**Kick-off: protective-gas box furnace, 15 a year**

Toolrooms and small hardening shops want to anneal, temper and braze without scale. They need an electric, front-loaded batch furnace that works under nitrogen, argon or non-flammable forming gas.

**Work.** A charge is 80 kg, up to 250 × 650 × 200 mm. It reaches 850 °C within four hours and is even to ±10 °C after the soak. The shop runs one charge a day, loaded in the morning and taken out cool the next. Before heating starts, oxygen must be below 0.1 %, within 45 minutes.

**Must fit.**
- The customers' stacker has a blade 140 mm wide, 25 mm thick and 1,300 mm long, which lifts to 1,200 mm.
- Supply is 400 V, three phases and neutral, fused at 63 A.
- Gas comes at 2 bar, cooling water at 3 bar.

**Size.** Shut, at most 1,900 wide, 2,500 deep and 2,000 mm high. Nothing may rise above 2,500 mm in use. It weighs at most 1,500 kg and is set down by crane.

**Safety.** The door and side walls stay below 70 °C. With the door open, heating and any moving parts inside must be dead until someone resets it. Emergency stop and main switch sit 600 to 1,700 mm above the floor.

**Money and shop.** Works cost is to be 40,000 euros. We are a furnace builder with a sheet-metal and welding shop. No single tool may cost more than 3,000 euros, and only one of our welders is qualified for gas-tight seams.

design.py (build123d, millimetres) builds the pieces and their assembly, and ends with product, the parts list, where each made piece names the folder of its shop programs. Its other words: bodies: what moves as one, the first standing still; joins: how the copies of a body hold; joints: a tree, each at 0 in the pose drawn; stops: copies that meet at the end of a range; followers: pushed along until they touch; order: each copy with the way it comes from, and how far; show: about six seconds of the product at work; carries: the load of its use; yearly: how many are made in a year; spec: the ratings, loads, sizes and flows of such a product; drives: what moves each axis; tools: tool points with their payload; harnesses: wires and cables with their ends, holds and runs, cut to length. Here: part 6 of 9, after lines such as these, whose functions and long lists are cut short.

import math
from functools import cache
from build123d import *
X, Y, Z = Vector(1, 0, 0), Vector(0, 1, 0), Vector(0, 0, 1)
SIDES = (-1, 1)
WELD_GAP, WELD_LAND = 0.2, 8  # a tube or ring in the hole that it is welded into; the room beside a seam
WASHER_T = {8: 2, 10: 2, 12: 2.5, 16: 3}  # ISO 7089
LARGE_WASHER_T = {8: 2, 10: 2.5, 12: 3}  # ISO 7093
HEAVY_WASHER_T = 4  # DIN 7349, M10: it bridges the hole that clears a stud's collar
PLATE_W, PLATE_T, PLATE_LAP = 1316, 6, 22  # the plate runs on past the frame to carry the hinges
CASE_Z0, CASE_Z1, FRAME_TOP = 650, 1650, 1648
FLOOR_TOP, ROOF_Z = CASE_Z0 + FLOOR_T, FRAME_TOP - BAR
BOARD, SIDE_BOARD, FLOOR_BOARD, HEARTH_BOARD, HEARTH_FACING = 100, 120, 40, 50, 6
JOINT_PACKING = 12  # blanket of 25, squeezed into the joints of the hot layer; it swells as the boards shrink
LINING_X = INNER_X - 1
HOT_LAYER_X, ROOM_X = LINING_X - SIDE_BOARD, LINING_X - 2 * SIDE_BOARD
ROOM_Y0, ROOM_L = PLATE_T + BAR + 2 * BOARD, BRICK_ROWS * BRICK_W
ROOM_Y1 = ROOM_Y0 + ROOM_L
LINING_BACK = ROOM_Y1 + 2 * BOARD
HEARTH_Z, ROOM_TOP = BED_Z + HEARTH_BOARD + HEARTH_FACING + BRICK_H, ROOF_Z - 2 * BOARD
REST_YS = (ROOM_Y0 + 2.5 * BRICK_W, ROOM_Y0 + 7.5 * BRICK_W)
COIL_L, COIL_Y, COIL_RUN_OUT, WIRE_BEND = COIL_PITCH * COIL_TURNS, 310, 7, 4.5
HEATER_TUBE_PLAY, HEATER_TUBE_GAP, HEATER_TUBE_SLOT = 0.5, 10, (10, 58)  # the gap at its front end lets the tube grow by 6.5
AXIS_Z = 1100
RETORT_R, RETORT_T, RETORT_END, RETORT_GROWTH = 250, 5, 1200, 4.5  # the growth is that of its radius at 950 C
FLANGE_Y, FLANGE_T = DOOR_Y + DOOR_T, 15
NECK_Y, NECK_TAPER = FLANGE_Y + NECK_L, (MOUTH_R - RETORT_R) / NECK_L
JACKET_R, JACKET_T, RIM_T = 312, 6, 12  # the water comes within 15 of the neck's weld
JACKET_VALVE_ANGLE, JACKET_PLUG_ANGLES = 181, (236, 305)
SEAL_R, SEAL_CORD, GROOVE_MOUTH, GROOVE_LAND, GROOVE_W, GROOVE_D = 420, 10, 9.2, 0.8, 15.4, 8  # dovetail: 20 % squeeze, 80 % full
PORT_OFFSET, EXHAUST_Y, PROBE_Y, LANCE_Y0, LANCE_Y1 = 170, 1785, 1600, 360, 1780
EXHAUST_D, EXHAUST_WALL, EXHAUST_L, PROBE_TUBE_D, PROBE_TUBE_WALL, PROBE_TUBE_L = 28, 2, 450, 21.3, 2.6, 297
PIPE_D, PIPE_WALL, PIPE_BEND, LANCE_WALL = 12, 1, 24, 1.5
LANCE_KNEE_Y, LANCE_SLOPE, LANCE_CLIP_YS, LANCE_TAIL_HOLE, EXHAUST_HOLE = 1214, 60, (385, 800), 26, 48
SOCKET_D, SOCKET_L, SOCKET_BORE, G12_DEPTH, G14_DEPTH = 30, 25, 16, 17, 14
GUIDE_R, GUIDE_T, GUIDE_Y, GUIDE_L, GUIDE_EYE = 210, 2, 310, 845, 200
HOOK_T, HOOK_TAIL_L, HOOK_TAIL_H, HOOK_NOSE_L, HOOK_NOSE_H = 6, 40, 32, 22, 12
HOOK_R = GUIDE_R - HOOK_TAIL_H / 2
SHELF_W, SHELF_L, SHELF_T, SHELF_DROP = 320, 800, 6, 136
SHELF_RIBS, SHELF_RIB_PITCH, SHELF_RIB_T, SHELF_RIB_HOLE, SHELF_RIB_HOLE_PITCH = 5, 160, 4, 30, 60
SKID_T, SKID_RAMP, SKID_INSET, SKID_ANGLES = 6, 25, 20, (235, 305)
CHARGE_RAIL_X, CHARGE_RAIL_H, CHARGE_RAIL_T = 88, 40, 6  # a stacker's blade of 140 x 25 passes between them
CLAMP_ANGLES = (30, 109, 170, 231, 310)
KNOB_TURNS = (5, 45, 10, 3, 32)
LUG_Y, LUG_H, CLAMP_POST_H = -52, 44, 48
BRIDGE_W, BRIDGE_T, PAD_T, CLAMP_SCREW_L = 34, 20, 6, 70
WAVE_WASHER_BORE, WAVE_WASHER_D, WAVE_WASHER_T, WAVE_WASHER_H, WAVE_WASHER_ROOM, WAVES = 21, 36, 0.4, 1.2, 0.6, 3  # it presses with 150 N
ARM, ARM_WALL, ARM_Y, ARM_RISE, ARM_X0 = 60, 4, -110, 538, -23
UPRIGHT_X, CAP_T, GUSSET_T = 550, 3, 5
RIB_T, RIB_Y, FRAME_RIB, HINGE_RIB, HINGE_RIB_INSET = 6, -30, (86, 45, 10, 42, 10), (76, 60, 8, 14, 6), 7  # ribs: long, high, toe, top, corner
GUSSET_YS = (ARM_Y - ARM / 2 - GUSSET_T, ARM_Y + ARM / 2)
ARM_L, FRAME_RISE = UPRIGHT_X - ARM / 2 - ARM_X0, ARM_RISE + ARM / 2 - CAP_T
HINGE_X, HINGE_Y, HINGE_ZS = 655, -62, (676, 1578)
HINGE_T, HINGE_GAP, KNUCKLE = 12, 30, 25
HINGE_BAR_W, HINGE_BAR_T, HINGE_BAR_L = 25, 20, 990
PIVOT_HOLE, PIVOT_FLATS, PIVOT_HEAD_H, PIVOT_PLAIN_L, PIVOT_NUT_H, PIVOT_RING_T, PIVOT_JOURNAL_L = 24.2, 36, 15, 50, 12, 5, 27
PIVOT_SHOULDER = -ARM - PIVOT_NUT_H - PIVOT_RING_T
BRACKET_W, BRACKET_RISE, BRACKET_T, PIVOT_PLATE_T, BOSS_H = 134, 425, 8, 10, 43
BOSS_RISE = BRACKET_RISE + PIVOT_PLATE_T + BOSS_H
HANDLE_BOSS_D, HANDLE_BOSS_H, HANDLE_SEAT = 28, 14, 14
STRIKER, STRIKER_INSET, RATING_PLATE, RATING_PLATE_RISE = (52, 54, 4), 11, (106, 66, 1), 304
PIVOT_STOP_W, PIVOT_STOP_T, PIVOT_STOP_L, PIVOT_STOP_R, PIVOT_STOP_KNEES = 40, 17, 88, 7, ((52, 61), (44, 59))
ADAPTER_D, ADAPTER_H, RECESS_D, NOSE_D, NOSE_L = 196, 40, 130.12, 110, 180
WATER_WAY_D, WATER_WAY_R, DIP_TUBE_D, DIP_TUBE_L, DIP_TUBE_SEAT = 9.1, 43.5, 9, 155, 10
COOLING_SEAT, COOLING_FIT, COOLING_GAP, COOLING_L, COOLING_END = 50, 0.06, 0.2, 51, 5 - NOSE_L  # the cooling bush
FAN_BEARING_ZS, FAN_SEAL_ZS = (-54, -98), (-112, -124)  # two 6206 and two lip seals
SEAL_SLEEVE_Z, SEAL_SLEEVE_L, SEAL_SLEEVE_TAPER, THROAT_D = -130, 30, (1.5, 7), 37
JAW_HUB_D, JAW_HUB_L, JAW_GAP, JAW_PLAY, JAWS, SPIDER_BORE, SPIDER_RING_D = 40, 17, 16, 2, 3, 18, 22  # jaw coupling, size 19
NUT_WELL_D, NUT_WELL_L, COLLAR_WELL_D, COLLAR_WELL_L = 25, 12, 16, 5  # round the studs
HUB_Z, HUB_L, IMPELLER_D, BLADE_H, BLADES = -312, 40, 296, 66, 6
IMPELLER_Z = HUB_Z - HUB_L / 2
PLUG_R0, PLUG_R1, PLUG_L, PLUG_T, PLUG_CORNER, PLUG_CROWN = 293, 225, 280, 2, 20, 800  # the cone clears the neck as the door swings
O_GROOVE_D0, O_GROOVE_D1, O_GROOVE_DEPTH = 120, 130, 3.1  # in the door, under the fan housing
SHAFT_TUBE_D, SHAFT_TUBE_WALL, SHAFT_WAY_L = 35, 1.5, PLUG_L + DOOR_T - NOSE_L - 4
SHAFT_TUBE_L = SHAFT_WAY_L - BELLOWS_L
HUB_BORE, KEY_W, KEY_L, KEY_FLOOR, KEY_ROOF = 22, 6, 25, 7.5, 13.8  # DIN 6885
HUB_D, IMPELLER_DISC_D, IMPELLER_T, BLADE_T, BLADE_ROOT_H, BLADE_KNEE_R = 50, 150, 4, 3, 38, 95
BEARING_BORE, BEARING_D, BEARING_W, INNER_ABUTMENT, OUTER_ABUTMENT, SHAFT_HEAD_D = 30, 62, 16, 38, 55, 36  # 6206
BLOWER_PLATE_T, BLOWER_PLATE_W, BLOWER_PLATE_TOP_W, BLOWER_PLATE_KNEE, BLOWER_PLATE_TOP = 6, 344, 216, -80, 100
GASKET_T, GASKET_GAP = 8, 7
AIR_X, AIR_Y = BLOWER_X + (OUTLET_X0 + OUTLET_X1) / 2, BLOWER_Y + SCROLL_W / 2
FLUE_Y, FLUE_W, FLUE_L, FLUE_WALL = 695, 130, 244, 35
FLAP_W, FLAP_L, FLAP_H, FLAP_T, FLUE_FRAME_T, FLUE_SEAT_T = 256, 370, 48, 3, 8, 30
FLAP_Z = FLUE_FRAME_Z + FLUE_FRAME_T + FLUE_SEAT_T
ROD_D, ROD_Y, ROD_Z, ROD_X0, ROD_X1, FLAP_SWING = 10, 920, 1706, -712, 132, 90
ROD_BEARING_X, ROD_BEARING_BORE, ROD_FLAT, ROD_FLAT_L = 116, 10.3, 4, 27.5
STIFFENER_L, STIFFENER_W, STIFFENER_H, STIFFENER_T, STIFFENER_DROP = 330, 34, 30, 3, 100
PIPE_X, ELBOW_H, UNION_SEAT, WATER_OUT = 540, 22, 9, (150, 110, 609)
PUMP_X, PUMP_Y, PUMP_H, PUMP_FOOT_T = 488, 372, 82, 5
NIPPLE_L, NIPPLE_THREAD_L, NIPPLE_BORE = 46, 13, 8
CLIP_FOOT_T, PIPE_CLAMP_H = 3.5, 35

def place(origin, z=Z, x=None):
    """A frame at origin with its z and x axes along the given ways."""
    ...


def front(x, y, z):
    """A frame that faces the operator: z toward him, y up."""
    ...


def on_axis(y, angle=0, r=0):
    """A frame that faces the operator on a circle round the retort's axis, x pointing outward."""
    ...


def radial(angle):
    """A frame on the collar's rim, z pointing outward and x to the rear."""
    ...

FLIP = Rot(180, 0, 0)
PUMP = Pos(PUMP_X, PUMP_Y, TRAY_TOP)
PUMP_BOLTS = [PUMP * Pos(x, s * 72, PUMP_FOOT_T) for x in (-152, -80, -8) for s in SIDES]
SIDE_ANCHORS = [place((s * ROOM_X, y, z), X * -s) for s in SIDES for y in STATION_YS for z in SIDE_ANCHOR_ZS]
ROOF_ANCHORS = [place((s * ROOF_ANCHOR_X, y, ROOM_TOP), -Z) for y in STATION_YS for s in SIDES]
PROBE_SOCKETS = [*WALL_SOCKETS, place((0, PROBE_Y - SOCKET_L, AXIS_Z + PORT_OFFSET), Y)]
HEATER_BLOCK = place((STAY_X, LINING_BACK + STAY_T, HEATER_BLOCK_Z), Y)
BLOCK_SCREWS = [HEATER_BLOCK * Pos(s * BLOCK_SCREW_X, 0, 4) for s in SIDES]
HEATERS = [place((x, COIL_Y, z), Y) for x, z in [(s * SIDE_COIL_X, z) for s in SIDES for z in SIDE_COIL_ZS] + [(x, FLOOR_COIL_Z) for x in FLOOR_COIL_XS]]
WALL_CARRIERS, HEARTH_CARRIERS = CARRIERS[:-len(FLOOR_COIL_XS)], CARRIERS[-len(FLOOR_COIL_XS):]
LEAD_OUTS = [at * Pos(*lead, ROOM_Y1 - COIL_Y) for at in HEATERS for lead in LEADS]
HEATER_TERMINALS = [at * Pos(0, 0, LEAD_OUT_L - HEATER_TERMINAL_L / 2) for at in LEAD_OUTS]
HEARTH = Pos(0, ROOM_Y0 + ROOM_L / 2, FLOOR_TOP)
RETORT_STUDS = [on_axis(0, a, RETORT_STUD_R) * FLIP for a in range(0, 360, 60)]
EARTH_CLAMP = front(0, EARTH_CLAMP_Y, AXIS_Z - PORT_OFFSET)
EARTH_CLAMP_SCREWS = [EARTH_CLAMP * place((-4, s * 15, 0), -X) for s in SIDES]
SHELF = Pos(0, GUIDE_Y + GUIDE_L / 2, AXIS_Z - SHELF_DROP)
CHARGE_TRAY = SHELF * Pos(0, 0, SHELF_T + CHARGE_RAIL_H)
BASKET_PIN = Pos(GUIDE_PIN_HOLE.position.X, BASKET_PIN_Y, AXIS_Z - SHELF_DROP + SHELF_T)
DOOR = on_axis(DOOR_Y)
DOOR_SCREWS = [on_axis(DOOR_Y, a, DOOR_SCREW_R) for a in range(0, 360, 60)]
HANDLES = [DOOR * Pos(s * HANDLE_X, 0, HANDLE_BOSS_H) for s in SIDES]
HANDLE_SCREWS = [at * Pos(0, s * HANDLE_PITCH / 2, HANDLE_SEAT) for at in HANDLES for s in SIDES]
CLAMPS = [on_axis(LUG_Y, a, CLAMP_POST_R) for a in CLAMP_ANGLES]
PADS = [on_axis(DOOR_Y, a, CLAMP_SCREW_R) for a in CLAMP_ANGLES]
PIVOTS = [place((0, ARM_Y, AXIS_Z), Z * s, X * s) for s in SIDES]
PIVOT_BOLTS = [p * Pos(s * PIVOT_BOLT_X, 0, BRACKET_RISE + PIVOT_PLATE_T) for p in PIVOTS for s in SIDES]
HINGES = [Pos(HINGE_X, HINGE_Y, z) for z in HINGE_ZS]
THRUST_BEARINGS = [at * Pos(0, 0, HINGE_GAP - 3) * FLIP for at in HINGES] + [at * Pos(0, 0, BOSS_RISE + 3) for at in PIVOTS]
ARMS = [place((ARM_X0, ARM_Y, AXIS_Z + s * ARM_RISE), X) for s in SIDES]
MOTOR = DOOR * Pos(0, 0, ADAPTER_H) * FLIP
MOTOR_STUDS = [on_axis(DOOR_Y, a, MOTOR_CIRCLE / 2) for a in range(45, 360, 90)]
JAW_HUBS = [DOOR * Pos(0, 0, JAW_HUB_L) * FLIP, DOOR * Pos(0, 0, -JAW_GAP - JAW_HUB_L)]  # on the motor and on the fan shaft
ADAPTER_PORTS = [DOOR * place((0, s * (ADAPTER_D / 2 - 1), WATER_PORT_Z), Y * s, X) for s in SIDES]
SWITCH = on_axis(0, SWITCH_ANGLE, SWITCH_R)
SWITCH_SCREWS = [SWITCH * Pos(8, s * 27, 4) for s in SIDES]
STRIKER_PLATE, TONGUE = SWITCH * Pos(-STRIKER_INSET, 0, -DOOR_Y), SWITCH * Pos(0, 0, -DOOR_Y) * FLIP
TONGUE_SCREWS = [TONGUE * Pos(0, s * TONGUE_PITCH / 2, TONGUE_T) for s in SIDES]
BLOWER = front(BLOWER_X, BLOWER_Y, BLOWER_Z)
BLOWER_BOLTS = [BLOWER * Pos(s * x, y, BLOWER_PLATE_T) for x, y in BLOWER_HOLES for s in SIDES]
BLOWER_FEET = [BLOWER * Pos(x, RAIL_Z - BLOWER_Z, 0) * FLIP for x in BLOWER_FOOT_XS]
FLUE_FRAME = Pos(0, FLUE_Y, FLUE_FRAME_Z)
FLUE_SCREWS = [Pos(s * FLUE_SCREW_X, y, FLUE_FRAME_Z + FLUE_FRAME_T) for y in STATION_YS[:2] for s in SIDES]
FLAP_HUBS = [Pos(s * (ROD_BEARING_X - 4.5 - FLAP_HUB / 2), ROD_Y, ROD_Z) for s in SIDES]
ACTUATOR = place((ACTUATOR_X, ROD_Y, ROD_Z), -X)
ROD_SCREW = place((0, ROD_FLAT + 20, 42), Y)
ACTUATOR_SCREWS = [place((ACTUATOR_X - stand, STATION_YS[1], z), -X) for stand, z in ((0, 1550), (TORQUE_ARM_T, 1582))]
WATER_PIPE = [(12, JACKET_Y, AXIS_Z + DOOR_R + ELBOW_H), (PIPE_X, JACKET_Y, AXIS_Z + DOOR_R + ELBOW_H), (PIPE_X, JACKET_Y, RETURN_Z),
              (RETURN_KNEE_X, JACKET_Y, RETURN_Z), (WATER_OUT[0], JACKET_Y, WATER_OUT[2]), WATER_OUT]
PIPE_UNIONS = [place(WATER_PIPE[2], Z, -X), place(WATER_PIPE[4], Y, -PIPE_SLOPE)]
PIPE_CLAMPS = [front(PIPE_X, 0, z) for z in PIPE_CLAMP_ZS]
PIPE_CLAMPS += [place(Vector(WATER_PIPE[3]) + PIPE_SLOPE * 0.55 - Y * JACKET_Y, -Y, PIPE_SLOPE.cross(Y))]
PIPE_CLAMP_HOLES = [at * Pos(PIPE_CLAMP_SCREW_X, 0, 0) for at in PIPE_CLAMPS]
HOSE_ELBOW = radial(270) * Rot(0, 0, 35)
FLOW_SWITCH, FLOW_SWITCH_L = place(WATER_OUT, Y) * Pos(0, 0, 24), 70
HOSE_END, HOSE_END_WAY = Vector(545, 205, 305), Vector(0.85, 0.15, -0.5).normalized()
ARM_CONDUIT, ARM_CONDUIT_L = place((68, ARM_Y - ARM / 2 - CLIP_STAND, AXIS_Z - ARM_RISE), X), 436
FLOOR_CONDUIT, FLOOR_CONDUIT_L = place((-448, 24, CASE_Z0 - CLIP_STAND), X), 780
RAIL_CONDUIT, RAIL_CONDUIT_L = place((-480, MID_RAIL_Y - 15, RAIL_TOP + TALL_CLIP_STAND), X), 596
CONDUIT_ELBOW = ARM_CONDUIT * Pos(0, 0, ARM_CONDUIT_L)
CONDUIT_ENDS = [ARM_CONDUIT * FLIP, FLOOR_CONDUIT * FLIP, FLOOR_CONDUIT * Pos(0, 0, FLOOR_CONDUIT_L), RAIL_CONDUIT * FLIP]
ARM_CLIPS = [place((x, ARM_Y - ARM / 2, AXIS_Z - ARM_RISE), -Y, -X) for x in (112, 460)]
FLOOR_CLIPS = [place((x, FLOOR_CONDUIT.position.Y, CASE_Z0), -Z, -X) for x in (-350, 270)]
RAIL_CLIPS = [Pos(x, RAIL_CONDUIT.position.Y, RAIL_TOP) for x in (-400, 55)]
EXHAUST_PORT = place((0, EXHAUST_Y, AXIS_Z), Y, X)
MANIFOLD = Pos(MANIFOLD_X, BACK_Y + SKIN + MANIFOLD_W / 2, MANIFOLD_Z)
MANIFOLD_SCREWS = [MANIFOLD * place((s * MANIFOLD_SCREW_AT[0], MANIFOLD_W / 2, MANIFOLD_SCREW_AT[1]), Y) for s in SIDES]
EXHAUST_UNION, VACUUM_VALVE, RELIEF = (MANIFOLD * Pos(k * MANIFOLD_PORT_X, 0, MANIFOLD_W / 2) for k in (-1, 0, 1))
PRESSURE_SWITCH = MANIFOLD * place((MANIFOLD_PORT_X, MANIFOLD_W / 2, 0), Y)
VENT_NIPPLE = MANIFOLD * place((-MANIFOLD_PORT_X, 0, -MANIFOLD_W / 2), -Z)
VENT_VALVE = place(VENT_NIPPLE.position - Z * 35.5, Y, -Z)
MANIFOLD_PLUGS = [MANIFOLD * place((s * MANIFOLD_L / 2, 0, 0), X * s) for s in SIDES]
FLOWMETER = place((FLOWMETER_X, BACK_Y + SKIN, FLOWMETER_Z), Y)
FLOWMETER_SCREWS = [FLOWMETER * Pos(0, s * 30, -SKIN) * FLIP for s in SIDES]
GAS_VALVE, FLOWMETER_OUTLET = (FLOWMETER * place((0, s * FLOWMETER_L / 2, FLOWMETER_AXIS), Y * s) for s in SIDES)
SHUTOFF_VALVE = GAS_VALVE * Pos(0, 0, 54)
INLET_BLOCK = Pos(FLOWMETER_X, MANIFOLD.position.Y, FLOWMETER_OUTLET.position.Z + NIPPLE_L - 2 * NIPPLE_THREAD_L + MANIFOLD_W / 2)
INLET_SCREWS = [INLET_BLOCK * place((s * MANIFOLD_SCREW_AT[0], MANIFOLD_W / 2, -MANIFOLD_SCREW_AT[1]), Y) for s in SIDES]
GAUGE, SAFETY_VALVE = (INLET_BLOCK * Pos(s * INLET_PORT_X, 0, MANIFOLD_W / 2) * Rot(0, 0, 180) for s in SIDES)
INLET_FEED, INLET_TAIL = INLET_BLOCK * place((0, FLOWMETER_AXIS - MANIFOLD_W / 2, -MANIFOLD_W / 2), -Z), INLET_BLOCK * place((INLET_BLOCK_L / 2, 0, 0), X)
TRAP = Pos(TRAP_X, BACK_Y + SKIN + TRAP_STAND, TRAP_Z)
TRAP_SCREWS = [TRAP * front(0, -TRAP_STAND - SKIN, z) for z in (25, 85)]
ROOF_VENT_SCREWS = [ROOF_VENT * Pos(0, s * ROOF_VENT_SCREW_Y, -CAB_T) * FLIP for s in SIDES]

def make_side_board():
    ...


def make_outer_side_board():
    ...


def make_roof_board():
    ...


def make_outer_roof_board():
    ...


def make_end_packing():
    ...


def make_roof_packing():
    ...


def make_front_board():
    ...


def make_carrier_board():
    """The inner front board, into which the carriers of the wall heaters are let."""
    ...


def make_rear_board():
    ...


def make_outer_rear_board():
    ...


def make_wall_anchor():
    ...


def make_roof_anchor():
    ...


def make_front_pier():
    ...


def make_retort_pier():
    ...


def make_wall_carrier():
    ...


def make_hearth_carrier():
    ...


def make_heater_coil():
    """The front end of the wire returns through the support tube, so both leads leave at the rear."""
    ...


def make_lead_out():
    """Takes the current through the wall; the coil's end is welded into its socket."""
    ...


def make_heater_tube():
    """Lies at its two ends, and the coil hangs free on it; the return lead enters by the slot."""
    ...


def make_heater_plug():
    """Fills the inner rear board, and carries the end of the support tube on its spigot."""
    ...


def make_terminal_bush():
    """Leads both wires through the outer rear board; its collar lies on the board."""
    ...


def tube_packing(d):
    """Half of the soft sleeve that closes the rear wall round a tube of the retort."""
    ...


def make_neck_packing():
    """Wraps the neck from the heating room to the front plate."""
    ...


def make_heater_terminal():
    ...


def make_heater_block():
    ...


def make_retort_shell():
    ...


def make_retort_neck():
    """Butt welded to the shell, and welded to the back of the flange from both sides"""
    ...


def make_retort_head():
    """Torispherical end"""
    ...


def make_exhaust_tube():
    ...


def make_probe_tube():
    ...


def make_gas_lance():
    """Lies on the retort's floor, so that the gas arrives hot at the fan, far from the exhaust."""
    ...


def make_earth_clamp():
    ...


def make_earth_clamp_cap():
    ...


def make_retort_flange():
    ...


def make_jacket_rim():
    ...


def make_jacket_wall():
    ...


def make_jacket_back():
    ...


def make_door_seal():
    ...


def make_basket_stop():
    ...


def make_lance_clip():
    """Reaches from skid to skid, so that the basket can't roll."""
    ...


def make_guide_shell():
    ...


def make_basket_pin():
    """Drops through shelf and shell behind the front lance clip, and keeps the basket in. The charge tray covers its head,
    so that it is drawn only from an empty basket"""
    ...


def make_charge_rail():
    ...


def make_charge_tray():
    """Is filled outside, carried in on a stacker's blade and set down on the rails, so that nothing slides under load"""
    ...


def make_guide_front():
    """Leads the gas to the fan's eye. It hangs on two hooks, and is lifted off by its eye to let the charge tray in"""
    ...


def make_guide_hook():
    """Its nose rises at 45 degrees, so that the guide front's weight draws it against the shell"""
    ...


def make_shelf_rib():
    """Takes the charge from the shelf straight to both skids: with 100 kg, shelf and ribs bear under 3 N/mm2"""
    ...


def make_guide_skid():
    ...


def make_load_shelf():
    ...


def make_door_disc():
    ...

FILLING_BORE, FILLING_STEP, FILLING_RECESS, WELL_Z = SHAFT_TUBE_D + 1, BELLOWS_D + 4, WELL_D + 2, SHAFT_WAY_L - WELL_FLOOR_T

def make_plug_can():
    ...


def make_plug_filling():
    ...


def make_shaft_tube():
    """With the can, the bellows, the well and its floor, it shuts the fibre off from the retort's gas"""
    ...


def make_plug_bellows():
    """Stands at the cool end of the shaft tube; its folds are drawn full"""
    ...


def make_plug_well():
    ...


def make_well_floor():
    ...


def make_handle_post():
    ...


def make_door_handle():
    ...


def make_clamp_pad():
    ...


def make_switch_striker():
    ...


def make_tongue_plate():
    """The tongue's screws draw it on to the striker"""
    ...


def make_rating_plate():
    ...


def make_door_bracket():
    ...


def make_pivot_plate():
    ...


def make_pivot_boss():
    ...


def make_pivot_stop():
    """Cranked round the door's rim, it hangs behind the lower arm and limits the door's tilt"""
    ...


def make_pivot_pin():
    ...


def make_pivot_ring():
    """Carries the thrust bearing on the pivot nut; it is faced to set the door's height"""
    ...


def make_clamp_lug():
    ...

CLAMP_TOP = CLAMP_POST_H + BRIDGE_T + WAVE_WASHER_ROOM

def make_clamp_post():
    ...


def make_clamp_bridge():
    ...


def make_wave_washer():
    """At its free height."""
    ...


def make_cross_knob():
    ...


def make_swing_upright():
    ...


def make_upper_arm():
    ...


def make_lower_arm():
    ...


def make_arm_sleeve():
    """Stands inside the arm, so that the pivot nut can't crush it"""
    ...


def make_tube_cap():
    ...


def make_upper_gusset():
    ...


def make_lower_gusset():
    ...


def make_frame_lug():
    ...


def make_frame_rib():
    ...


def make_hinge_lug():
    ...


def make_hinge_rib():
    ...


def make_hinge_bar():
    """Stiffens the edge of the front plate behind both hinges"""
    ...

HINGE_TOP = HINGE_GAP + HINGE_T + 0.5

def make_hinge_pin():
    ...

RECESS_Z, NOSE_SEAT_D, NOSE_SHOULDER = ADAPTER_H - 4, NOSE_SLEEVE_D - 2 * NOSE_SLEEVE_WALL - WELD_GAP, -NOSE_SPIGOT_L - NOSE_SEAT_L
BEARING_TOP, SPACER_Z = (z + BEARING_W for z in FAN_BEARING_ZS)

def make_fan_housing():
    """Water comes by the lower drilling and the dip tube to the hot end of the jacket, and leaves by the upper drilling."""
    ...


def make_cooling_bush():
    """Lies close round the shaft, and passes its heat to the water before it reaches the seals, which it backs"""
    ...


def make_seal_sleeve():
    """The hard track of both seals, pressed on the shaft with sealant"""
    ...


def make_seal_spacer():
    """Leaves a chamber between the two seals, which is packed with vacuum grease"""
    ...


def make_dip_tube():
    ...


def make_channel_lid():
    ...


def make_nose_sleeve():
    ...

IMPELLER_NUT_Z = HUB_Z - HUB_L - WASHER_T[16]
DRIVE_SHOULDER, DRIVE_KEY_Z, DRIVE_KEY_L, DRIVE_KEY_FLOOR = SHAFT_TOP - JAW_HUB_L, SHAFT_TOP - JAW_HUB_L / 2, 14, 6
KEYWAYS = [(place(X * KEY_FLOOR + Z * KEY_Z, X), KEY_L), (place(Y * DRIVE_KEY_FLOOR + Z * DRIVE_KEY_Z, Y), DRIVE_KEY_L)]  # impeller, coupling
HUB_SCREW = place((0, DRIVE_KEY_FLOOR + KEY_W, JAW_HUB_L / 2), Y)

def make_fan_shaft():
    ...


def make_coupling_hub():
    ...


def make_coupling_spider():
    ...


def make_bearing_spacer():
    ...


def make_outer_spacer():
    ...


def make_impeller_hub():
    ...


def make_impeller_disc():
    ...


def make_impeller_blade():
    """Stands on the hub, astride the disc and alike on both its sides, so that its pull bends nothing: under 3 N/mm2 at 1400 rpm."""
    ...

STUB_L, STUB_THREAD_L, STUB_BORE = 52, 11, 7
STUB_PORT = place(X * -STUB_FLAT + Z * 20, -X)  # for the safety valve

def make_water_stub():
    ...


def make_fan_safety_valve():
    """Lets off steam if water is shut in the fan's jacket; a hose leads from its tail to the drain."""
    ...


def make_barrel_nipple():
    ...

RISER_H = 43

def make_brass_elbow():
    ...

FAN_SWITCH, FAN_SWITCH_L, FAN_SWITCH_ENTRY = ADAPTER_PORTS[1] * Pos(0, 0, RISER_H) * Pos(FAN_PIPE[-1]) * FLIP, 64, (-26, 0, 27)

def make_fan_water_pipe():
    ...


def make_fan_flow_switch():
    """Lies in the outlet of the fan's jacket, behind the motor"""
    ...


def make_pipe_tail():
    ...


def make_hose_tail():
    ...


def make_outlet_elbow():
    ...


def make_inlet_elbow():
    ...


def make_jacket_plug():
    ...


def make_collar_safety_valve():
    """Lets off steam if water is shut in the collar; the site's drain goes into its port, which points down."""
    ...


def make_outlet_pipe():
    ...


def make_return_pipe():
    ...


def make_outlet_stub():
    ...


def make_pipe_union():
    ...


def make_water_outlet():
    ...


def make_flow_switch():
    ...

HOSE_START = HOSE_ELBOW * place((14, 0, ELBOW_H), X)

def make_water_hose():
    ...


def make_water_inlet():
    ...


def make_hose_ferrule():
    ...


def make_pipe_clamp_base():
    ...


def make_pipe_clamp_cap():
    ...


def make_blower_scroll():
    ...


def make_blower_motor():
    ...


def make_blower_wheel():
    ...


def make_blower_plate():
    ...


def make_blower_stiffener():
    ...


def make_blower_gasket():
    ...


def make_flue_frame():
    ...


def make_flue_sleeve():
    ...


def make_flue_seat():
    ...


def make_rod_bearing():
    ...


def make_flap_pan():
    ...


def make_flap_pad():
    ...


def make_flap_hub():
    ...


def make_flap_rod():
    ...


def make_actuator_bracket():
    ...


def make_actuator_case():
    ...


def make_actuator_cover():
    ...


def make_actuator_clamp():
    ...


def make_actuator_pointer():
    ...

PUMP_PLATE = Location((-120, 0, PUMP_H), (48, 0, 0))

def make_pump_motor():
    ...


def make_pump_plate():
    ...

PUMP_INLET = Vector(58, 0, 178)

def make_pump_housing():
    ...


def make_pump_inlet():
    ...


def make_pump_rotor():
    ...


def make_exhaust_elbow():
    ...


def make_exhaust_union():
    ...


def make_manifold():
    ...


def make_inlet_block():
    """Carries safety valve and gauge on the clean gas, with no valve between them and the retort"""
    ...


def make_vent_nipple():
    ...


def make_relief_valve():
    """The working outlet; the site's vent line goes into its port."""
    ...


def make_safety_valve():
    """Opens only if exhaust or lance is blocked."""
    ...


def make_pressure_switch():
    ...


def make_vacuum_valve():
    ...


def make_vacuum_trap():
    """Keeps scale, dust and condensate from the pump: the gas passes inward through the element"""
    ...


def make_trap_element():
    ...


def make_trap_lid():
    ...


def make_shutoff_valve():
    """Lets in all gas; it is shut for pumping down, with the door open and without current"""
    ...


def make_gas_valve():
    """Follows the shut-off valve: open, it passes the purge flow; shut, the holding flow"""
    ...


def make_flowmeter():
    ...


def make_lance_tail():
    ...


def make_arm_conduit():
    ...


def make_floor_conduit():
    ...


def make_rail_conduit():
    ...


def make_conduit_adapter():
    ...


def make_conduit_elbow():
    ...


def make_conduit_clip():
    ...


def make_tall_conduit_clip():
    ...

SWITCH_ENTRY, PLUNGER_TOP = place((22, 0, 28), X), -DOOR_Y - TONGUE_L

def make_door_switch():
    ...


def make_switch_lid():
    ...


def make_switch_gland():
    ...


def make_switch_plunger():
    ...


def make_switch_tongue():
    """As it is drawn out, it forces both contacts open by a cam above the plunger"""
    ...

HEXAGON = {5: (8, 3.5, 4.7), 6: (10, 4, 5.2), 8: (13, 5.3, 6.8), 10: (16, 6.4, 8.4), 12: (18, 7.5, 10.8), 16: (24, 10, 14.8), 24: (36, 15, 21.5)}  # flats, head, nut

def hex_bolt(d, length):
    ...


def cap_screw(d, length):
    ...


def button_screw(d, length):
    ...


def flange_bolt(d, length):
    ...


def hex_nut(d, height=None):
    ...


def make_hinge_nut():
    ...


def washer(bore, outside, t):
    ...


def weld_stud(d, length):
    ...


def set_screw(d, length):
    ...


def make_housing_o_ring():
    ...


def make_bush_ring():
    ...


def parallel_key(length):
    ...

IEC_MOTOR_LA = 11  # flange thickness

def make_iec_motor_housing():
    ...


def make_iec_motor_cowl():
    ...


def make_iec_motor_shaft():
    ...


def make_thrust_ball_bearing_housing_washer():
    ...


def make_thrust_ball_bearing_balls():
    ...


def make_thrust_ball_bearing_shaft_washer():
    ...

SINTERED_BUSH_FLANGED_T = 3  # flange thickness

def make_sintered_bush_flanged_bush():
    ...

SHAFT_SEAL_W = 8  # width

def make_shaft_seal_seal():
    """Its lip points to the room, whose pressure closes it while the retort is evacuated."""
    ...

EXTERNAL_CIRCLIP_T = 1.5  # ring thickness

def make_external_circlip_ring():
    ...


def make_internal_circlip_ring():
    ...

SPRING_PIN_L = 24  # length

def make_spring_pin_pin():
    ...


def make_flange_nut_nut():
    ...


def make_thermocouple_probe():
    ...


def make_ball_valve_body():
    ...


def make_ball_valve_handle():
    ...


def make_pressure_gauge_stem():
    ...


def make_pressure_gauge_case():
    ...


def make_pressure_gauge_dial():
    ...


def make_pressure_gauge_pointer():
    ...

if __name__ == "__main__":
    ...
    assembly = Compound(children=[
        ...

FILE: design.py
        *[HEARTH * place(X * x, X) * make_side_board() for x in (-HOT_LAYER_X, ROOM_X)],  # Side board
        *[HEARTH * place(X * x, X) * make_outer_side_board() for x in (-LINING_X, HOT_LAYER_X)],  # Outer side board
        HEARTH * Pos(0, 0, ROOM_TOP - FLOOR_TOP) * make_roof_board(),  # Roof board-1
        HEARTH * Pos(0, 0, ROOM_TOP + BOARD - FLOOR_TOP) * make_outer_roof_board(),  # Outer roof board-1
        *[HEARTH * Pos(s * (ROOM_X + SIDE_BOARD / 2), 0, ROOM_TOP - JOINT_PACKING - FLOOR_TOP) * make_roof_packing() for s in SIDES],  # Roof packing
        *[on_axis(y) * make_end_packing() for y in (ROOM_Y0 + JOINT_PACKING, ROOM_Y1)],  # End packing
        place((0, ROOM_Y0 - BOARD, AXIS_Z), Y) * make_carrier_board(),  # Carrier board-1
        on_axis(ROOM_Y0 - BOARD) * make_front_board(),  # Front board-1
        on_axis(ROOM_Y0) * make_neck_packing(),  # Neck packing-1
        on_axis(ROOM_Y1 + BOARD) * make_rear_board(),  # Rear board-1
        on_axis(LINING_BACK) * make_outer_rear_board(),  # Outer rear board-1
        *[at * make_wall_anchor() for at in SIDE_ANCHORS],  # Wall anchor
        *[at * make_roof_anchor() for at in ROOF_ANCHORS],  # Roof anchor
        *[place((0, REST_YS[0], HEARTH_Z), Y * -s) * make_front_pier() for s in SIDES],  # Front pier
        *[place((0, REST_YS[1], HEARTH_Z), Y * -s) * make_retort_pier() for s in SIDES],  # Retort pier
        *[at * make_wall_carrier() for at in WALL_CARRIERS],  # Wall carrier
        *[at * make_hearth_carrier() for at in HEARTH_CARRIERS],  # Hearth carrier
        *[at * make_heater_coil() for at in HEATERS],  # Heater coil
        *[at * make_lead_out() for at in LEAD_OUTS],  # Lead out
        *[at * Pos(0, HEATER_TUBE_PLAY / 2, ROOM_Y0 + HEATER_TUBE_GAP - COIL_Y) * make_heater_tube() for at in HEATERS],  # Heater tube
        *[at * Pos(0, 0, ROOM_Y1 - COIL_Y) * make_heater_plug() for at in HEATERS],  # Heater plug
        *[at * Pos(0, 0, LINING_BACK - COIL_Y) * make_terminal_bush() for at in HEATERS],  # Terminal bush
        *[at * make_heater_terminal() for at in HEATER_TERMINALS],  # Heater terminal
        HEATER_BLOCK * make_heater_block(),  # Heater block-1
        *[at * Pos(0, 0, SOCKET_L) * make_thermocouple_probe() for at in PROBE_SOCKETS],  # Thermocouple

        on_axis(RETORT_END) * make_retort_shell(),  # Retort shell-1
        on_axis(NECK_Y) * make_retort_neck(),  # Retort neck-1
        place((0, RETORT_END, AXIS_Z), Y) * make_retort_head(),  # Retort head-1
        on_axis(EXHAUST_Y - SOCKET_L) * make_exhaust_tube(),  # Exhaust tube-1
        on_axis(PROBE_Y - SOCKET_L, 90, PORT_OFFSET) * make_probe_tube(),  # Probe tube-1
        on_axis(LANCE_Y1, 270, PORT_OFFSET) * make_gas_lance(),  # Gas lance-1
        *[on_axis(y) * make_lance_clip() for y in LANCE_CLIP_YS],  # Lance clip
        *[on_axis(LINING_BACK, a) * tube_packing(EXHAUST_D) for a in (0, 180)],  # Exhaust packing
        *[front(0, PROBE_Y - SOCKET_L - WELD_LAND, AXIS_Z + PORT_OFFSET) * Rot(0, 0, a) * tube_packing(PROBE_TUBE_D) for a in (0, 180)],  # Probe packing
        *[front(0, LINING_BACK, AXIS_Z - PORT_OFFSET) * Rot(0, 0, a) * tube_packing(PIPE_D) for a in (0, 180)],  # Lance packing
        EARTH_CLAMP * make_earth_clamp(),  # Earth clamp-1
        EARTH_CLAMP * Rot(0, 0, 180) * make_earth_clamp_cap(),  # Earth clamp cap-1
        *[at * button_screw(5, 12) for at in EARTH_CLAMP_SCREWS],  # Earth clamp screw
        on_axis(FLANGE_Y + FLANGE_T) * make_retort_flange(),  # Retort flange-1
        on_axis(-JACKET_T) * make_jacket_rim(),  # Jacket rim-1
        on_axis(-JACKET_T) * make_jacket_wall(),  # Jacket wall-1
        on_axis(0) * make_jacket_back(),  # Jacket back-1
        *[at * weld_stud(10, 20) for at in RETORT_STUDS],  # Retort stud
        *[at * Pos(0, 0, PLATE_T) * washer(10.5, 25, HEAVY_WASHER_T) for at in RETORT_STUDS],  # Retort washer
        *[at * Pos(0, 0, PLATE_T + HEAVY_WASHER_T) * hex_nut(10) for at in RETORT_STUDS],  # Retort nut
        *[radial(a) * make_jacket_plug() for a in JACKET_PLUG_ANGLES],  # Jacket plug
        radial(JACKET_VALVE_ANGLE) * make_collar_safety_valve(),  # Collar safety valve-1
        on_axis(FLANGE_Y + GROOVE_D - SEAL_CORD / 2) * make_door_seal(),  # Door seal-1
        on_axis(GUIDE_Y + GUIDE_L) * make_basket_stop(),  # Basket stop-1
        on_axis(GUIDE_Y + GUIDE_L) * make_guide_shell(),  # Guide shell-1
        on_axis(GUIDE_Y) * make_guide_front(),  # Guide front-1
        *[place((HOOK_T / 2, GUIDE_Y, AXIS_Z + s * HOOK_R), -X) * make_guide_hook() for s in SIDES],  # Guide hook
        *[on_axis(GUIDE_Y + SKID_INSET, a, GUIDE_R + GUIDE_T) * place((0, SKID_T / 2, 0), -Y, -Z) * make_guide_skid() for a in SKID_ANGLES],  # Guide skid
        SHELF * make_load_shelf(),  # Load shelf-1
        *[SHELF * place((s * CHARGE_RAIL_X - CHARGE_RAIL_T / 2, 0, SHELF_T + CHARGE_RAIL_H / 2), X) * make_charge_rail() for s in SIDES],  # Charge rail
        CHARGE_TRAY * make_charge_tray(),  # Charge tray-1
        BASKET_PIN * make_basket_pin(),  # Basket pin-1
        *[on_axis(GUIDE_Y + (GUIDE_L + SHELF_RIB_T) / 2 + (k - SHELF_RIBS // 2) * SHELF_RIB_PITCH) * make_shelf_rib() for k in range(SHELF_RIBS)],  # Shelf rib

        *[at * make_clamp_lug() for at in CLAMPS],  # Clamp lug
        *[at * make_clamp_post() for at in CLAMPS],  # Clamp post
        *[at * Pos(0, 0, CLAMP_POST_H) * make_clamp_bridge() for at in CLAMPS],  # Clamp bridge
        *[at * Pos(0, 0, CLAMP_TOP - WAVE_WASHER_ROOM / 2) * make_wave_washer() for at in CLAMPS],  # Wave washer
        *[at * Pos(0, 0, CLAMP_TOP) * washer(13, 37, LARGE_WASHER_T[12]) for at in CLAMPS],  # Post washer
        *[at * Pos(0, 0, CLAMP_TOP + LARGE_WASHER_T[12]) * cap_screw(12, 20) for at in CLAMPS],  # Post screw
        *[at * Pos(0, 0, PAD_T) * Rot(0, 0, turn - a) * make_cross_knob() for at, a, turn in zip(PADS, CLAMP_ANGLES, KNOB_TURNS)],  # Cross knob

        *[at * make_hinge_lug() for at in HINGES],  # Hinge lug

        place((HINGE_X + KNUCKLE - HINGE_RIB_INSET, 0, HINGE_ZS[1] - HINGE_T), X, -Y) * make_hinge_rib(),  # Hinge rib-1
        place((HINGE_X + KNUCKLE - HINGE_BAR_W / 2, PLATE_T, (CASE_Z0 + CASE_Z1) / 2), Y) * make_hinge_bar(),  # Hinge bar-1
        *[at * make_hinge_pin() for at in HINGES],  # Hinge pin
        *[at * Pos(0, 0, -HINGE_T) * FLIP * make_hinge_nut() for at in HINGES],  # Hinge nut
        *[at * make_thrust_ball_bearing_shaft_washer() for at in THRUST_BEARINGS],  # Thrust shaft washer
        *[at * make_thrust_ball_bearing_balls() for at in THRUST_BEARINGS],  # Thrust balls
        *[at * make_thrust_ball_bearing_housing_washer() for at in THRUST_BEARINGS],  # Thrust housing washer
        *[at * Pos(0, 0, -SINTERED_BUSH_FLANGED_T) * make_sintered_bush_flanged_bush() for at in THRUST_BEARINGS],  # Bush
        *[at * Pos(0, 0, HINGE_TOP) * washer(8.4, 24, LARGE_WASHER_T[8]) for at in HINGES],  # Hinge washer
        *[at * Pos(0, 0, HINGE_TOP + LARGE_WASHER_T[8]) * hex_bolt(8, 16) for at in HINGES],  # Hinge bolt
        Pos(UPRIGHT_X, ARM_Y, AXIS_Z - FRAME_RISE) * make_swing_upright(),  # Swing upright-1
        ARMS[0] * make_lower_arm(),  # Lower arm-1
        ARMS[1] * make_upper_arm(),  # Upper arm-1
        *[at * Pos(0, 0, ARM_RISE - ARM / 2 + ARM_WALL) * make_arm_sleeve() for at in PIVOTS],  # Arm sleeve
        *[at * make_tube_cap() for at in [arm * FLIP for arm in ARMS] + [place((UPRIGHT_X, ARM_Y, AXIS_Z + s * FRAME_RISE), Z * s) for s in SIDES]],  # Tube cap
        *[place((UPRIGHT_X - ARM / 2, y, AXIS_Z - ARM_RISE + ARM / 2), Y, X) * make_lower_gusset() for y in GUSSET_YS],  # Lower gusset
        *[front(UPRIGHT_X - ARM / 2, y + GUSSET_T, AXIS_Z + ARM_RISE - ARM / 2) * make_upper_gusset() for y in GUSSET_YS],  # Upper gusset
        *[at * Pos(0, 0, HINGE_GAP) * make_frame_lug() for at in HINGES],  # Frame lug
        *[front(UPRIGHT_X + ARM / 2, HINGE_Y + RIB_Y, z + HINGE_GAP + HINGE_T) * make_frame_rib() for z in HINGE_ZS],  # Frame rib
        *[at * Pos(0, 0, ARM_RISE + ARM / 2) * make_pivot_pin() for at in PIVOTS],  # Pivot pin
        *[at * Pos(0, 0, ARM_RISE - ARM / 2) * FLIP * hex_nut(24, PIVOT_NUT_H) for at in PIVOTS],  # Pivot nut
        *[at * Pos(0, 0, ARM_RISE + ARM / 2 + PIVOT_SHOULDER) * make_pivot_ring() for at in PIVOTS],  # Pivot ring

        DOOR * make_door_disc(),  # Door disc-1
        *[at * button_screw(5, 6) for at in DOOR_SCREWS],  # Door screw
        on_axis(FLANGE_Y + PLUG_L) * make_plug_can(),  # Plug can-1
        on_axis(FLANGE_Y + PLUG_L) * make_plug_filling(),  # Plug filling-1
        on_axis(FLANGE_Y + PLUG_L) * make_shaft_tube(),  # Shaft tube-1
        on_axis(FLANGE_Y + PLUG_L - SHAFT_TUBE_L) * make_plug_bellows(),  # Plug bellows-1
        on_axis(FLANGE_Y + PLUG_L - SHAFT_WAY_L) * make_plug_well(),  # Plug well-1
        on_axis(FLANGE_Y + PLUG_L - WELL_Z) * make_well_floor(),  # Well floor-1
        *[at * Pos(0, 0, -HANDLE_SEAT) * make_handle_post() for at in HANDLE_SCREWS],  # Handle post
        *[at * make_door_handle() for at in HANDLES],  # Door handle
        *[at * cap_screw(8, 25) for at in HANDLE_SCREWS],  # Handle screw
        *[at * make_clamp_pad() for at in PADS],  # Clamp pad
        STRIKER_PLATE * make_switch_striker(),  # Switch striker-1
        TONGUE * make_switch_tongue(),  # Switch tongue-1
        STRIKER_PLATE * Pos(STRIKER_INSET, 0, STRIKER[2]) * make_tongue_plate(),  # Tongue plate-1
        *[at * button_screw(5, 12) for at in TONGUE_SCREWS],  # Tongue screw
        DOOR * Pos(0, RATING_PLATE_RISE, 0) * make_rating_plate(),  # Rating plate-1
        *[at * Pos(0, 0, BRACKET_RISE) * make_door_bracket() for at in PIVOTS],  # Door bracket
        *[at * Pos(0, 0, BRACKET_RISE) * make_pivot_plate() for at in PIVOTS],  # Pivot plate
        *[at * Pos(0, 0, BOSS_RISE - BOSS_H) * make_pivot_boss() for at in PIVOTS],  # Pivot boss
        PIVOTS[0] * place((-PIVOT_STOP_W / 2, 0, BOSS_RISE - BOSS_H), X) * make_pivot_stop(),  # Pivot stop-1
        *[at * Pos(0, 0, WASHER_T[10]) * hex_bolt(10, 35) for at in PIVOT_BOLTS],  # Pivot bolt
        *[at * washer(10.5, 20, WASHER_T[10]) for at in PIVOT_BOLTS],  # Pivot washer
        *[at * Pos(0, 0, -PIVOT_PLATE_T - BRACKET_T) * FLIP * make_flange_nut_nut() for at in PIVOT_BOLTS],  # Bracket nut

        DOOR * make_fan_housing(),  # Fan housing-1
        DOOR * Pos(0, -WATER_WAY_R, NOSE_SHOULDER + DIP_TUBE_SEAT - DIP_TUBE_L) * make_dip_tube(),  # Dip tube-1
        DOOR * Pos(0, 0, COOLING_END) * make_cooling_bush(),  # Cooling bush-1
        DOOR * Pos(0, 0, COOLING_END) * make_bush_ring(),  # Bush circlip-1
        DOOR * Pos(0, 0, -NOSE_L) * make_nose_sleeve(),  # Nose sleeve-1
        DOOR * Pos(0, 0, -NOSE_L) * make_channel_lid(),  # Channel lid-1
        DOOR * Pos(0, 0, -O_GROOVE_DEPTH / 2) * make_housing_o_ring(),  # Housing O ring-1
        DOOR * make_fan_shaft(),  # Fan shaft-1
        *[DOOR * Pos(0, 0, z) * washer(BEARING_BORE, 40.2, BEARING_W) for z in FAN_BEARING_ZS],  # Fan bearing inner
        *[DOOR * Pos(0, 0, z) * washer(40.7, BEARING_D, BEARING_W) for z in FAN_BEARING_ZS],  # Fan bearing outer
        DOOR * Pos(0, 0, SPACER_Z) * make_bearing_spacer(),  # Bearing spacer-1
        DOOR * Pos(0, 0, SPACER_Z) * make_outer_spacer(),  # Outer spacer-1
        DOOR * Pos(0, 0, FAN_BEARING_ZS[1] - EXTERNAL_CIRCLIP_T) * make_external_circlip_ring(),  # Shaft circlip-1
        DOOR * Pos(0, 0, BEARING_TOP) * make_internal_circlip_ring(),  # Bore circlip-1
        *[DOOR * Pos(0, 0, z) * make_shaft_seal_seal() for z in FAN_SEAL_ZS],  # Shaft seal
        DOOR * Pos(0, 0, FAN_SEAL_ZS[1] + SHAFT_SEAL_W) * make_seal_spacer(),  # Seal spacer-1
        DOOR * Pos(0, 0, SEAL_SLEEVE_Z) * make_seal_sleeve(),  # Seal sleeve-1
        *[at * make_coupling_hub() for at in JAW_HUBS],  # Coupling hub
        DOOR * Pos(0, 0, -JAW_GAP) * make_coupling_spider(),  # Coupling spider-1
        *[at * HUB_SCREW * set_screw(5, 8) for at in JAW_HUBS],  # Hub screw
        DOOR * KEYWAYS[1][0] * parallel_key(DRIVE_KEY_L),  # Coupling key-1
        DOOR * Pos(0, 0, HUB_Z) * make_impeller_hub(),  # Impeller hub-1
        DOOR * Pos(0, 0, IMPELLER_Z - IMPELLER_T / 2) * make_impeller_disc(),  # Impeller disc-1
        *[DOOR * Rot(0, 0, k * 360 / BLADES) * place((0, -BLADE_T / 2, IMPELLER_Z), Y, X) * make_impeller_blade() for k in range(BLADES)],  # Impeller blade
        DOOR * KEYWAYS[0][0] * parallel_key(KEY_L),  # Impeller key-1
        DOOR * Pos(0, 0, IMPELLER_NUT_Z) * washer(17, 30, WASHER_T[16]),  # Impeller washer-1
        DOOR * Pos(0, 0, IMPELLER_NUT_Z) * FLIP * hex_nut(16),  # Impeller nut-1
        DOOR * Pos(0, 0, IMPELLER_NUT_Z - HEXAGON[16][2]) * FLIP * hex_nut(16, 8),  # Impeller locknut-1
        MOTOR * make_iec_motor_housing(),  # Fan motor-1
        MOTOR * make_iec_motor_cowl(),  # Fan motor cowl-1
        MOTOR * make_iec_motor_shaft(),  # Fan motor shaft-1
        *[at * weld_stud(10, 62) for at in MOTOR_STUDS],  # Motor stud
        *[at * Pos(0, 0, ADAPTER_H - NUT_WELL_L) * make_flange_nut_nut() for at in MOTOR_STUDS],  # Housing nut
        *[at * Pos(0, 0, ADAPTER_H + IEC_MOTOR_LA) * make_flange_nut_nut() for at in MOTOR_STUDS],  # Motor nut
        ADAPTER_PORTS[0] * make_water_stub(),  # Water stub-1
        ADAPTER_PORTS[0] * Pos(0, 0, STUB_L) * make_hose_tail(),  # Hose tail-1
        ADAPTER_PORTS[0] * STUB_PORT * make_fan_safety_valve(),  # Fan safety valve-1
        ADAPTER_PORTS[1] * Pos(0, 0, -STUB_THREAD_L) * make_barrel_nipple(),  # Water nipple-1
        ADAPTER_PORTS[1] * Pos(0, 0, RISER_H) * make_brass_elbow(),  # Brass elbow-1
        ADAPTER_PORTS[1] * Pos(0, 0, RISER_H) * make_fan_water_pipe(),  # Fan water pipe-1
        FAN_SWITCH * make_fan_flow_switch(),  # Fan flow switch-1
        FAN_SWITCH * Pos(0, 0, FAN_SWITCH_L) * make_pipe_tail(),  # Pipe tail-1

        radial(90) * Rot(0, 0, -90) * make_outlet_elbow(),  # Outlet elbow-1
        Pos(WATER_PIPE[2]) * make_outlet_pipe(),  # Outlet pipe-1
        Pos(WATER_PIPE[2]) * make_return_pipe(),  # Return pipe-1
        PIPE_UNIONS[1] * Pos(0, 0, UNION_SEAT) * make_outlet_stub(),  # Outlet stub-1
        *[at * make_pipe_union() for at in PIPE_UNIONS],  # Pipe union
        place(WATER_OUT, Y) * make_water_outlet(),  # Water outlet-1
        FLOW_SWITCH * make_flow_switch(),  # Flow switch-1
        *[at * make_pipe_clamp_base() for at in PIPE_CLAMPS[:2]],  # Pipe clamp base
        *[at * make_pipe_clamp_cap() for at in PIPE_CLAMPS[:2]],  # Pipe clamp cap
        PIPE_CLAMPS[2] * make_pipe_clamp_base(),  # Pipe clip base-1
        PIPE_CLAMPS[2] * make_pipe_clamp_cap(),  # Pipe clip cap-1
        *[at * Pos(0, 0, PIPE_CLAMP_H) * cap_screw(6, 40) for at in PIPE_CLAMP_HOLES],  # Pipe clamp screw
        HOSE_ELBOW * make_inlet_elbow(),  # Inlet elbow-1
        Pos(HOSE_START.position) * make_water_hose(),  # Water hose-1
        place(HOSE_END, HOSE_END_WAY) * make_water_inlet(),  # Water inlet-1
        *[at * Pos(0, 0, 4) * make_hose_ferrule() for at in (HOSE_START, place(HOSE_END, -HOSE_END_WAY))],  # Hose ferrule

        BLOWER * make_blower_scroll(),  # Blower scroll-1
        BLOWER * make_blower_motor(),  # Blower motor-1
        BLOWER * make_blower_wheel(),  # Blower wheel-1
        BLOWER * make_blower_plate(),  # Blower plate-1
        BLOWER * Pos(0, -STIFFENER_DROP, BLOWER_PLATE_T) * make_blower_stiffener(),  # Blower stiffener-1
        *[at * flange_bolt(8, 16) for at in BLOWER_BOLTS],  # Blower bolt
        *[at * flange_bolt(6, 20) for at in BLOWER_FEET + PUMP_BOLTS],  # Foot bolt
        Pos(AIR_X, AIR_Y, CASE_Z0 - GASKET_GAP) * make_blower_gasket(),  # Blower gasket-1
        FLUE_FRAME * make_flue_frame(),  # Flue frame-1
        Pos(0, FLUE_Y, ROOF_Z) * make_flue_sleeve(),  # Flue sleeve-1
        Pos(0, FLUE_Y, FLAP_Z - FLUE_SEAT_T) * make_flue_seat(),  # Flue seat-1
        *[at * flange_bolt(6, 25) for at in FLUE_SCREWS + ACTUATOR_SCREWS],  # Flue bolt
        *[place((s * ROD_BEARING_X, ROD_Y, ROD_Z), X) * make_rod_bearing() for s in SIDES],  # Rod bearing
        Pos(0, FLUE_Y, FLAP_Z + FLAP_H) * FLIP * make_flap_pan(),  # Flap pan-1
        Pos(0, FLUE_Y, FLAP_Z) * make_flap_pad(),  # Flap pad-1
        *[at * make_flap_hub() for at in FLAP_HUBS],  # Flap hub
        *[at * Pos(0, 0, SPRING_PIN_L / 2) * make_spring_pin_pin() for at in FLAP_HUBS],  # Flap pin
        Pos(0, ROD_Y, ROD_Z) * make_flap_rod(),  # Flap rod-1
        ACTUATOR * make_actuator_bracket(),  # Actuator bracket-1
        ACTUATOR * make_actuator_case(),  # Actuator case-1
        ACTUATOR * make_actuator_cover(),  # Actuator cover-1
        ACTUATOR * make_actuator_clamp(),  # Actuator clamp-1
        ACTUATOR * Pos(0, 0, 50) * make_actuator_pointer(),  # Actuator pointer-1
        ACTUATOR * ROD_SCREW * hex_bolt(6, 20),  # Rod screw-1

        PUMP * make_pump_motor(),  # Pump motor-1
        PUMP * PUMP_PLATE * Pos(0, 0, 68) * make_pump_plate(),  # Pump plate-1
        PUMP * make_pump_housing(),  # Pump housing-1
        PUMP * Pos(PUMP_INLET - Z * 48) * make_pump_inlet(),  # Pump inlet-1
        PUMP * Pos(0, 0, PUMP_H) * make_pump_rotor(),  # Pump rotor-1
        EXHAUST_PORT * make_exhaust_elbow(),  # Exhaust elbow-1
        EXHAUST_UNION * make_exhaust_union(),  # Exhaust union-1
        MANIFOLD * make_manifold(),  # Manifold-1
        *[at * make_jacket_plug() for at in MANIFOLD_PLUGS],  # Manifold plug
        INLET_BLOCK * make_inlet_block(),  # Inlet block-1
        *[at * cap_screw(6, 65) for at in MANIFOLD_SCREWS + INLET_SCREWS],  # Manifold screw
        GAUGE * make_pressure_gauge_stem(),  # Gauge stem-1
        GAUGE * make_pressure_gauge_case(),  # Gauge case-1
        GAUGE * make_pressure_gauge_dial(),  # Gauge dial-1
        GAUGE * make_pressure_gauge_pointer(),  # Gauge pointer-1
        RELIEF * make_relief_valve(),  # Relief valve-1
        SAFETY_VALVE * make_safety_valve(),  # Safety valve-1
        PRESSURE_SWITCH * make_pressure_switch(),  # Pressure switch-1
        VENT_NIPPLE * make_vent_nipple(),  # Vent nipple-1
        VENT_VALVE * make_ball_valve_body(),  # Vent valve-1
        VENT_VALVE * make_ball_valve_handle(),  # Vent handle-1
        VACUUM_VALVE * make_vacuum_valve(),  # Vacuum valve-1
        TRAP * make_vacuum_trap(),  # Vacuum trap-1
        TRAP * make_trap_element(),  # Trap element-1
        TRAP * make_trap_lid(),  # Trap lid-1
        FLOWMETER * make_flowmeter(),  # Flowmeter-1
        *[at * button_screw(5, 10) for at in SWITCH_SCREWS + BLOCK_SCREWS + TRAP_SCREWS],  # Unit screw
        *[at * button_screw(5, 12) for at in FLOWMETER_SCREWS + ROOF_VENT_SCREWS],  # Long unit screw
        FLOWMETER_OUTLET * Pos(0, 0, -NIPPLE_THREAD_L) * make_barrel_nipple(),  # Gas nipple-1
        INLET_TAIL * make_hose_tail(),  # Hose tail-2
        GAS_VALVE * make_gas_valve(),  # Gas valve-1
        SHUTOFF_VALVE * make_shutoff_valve(),  # Shutoff valve-1
        place((0, LANCE_Y1, AXIS_Z - PORT_OFFSET), Y) * make_lance_tail(),  # Lance tail-1

        SWITCH * make_door_switch(),  # Door switch-1
        SWITCH * make_switch_lid(),  # Switch lid-1
        SWITCH * SWITCH_ENTRY * make_switch_gland(),  # Switch gland-1
        SWITCH * make_switch_plunger(),  # Switch plunger-1
        ARM_CONDUIT * make_arm_conduit(),  # Arm conduit-1
        FLOOR_CONDUIT * make_floor_conduit(),  # Floor conduit-1
        RAIL_CONDUIT * make_rail_conduit(),  # Rail conduit-1
        *[at * make_conduit_adapter() for at in CONDUIT_ENDS],  # Conduit adapter
        CONDUIT_ELBOW * make_conduit_elbow(),  # Conduit elbow-1
        *[at * make_conduit_clip() for at in ARM_CLIPS + FLOOR_CLIPS],  # Conduit clip
        *[at * make_tall_conduit_clip() for at in RAIL_CLIPS],  # Tall conduit clip
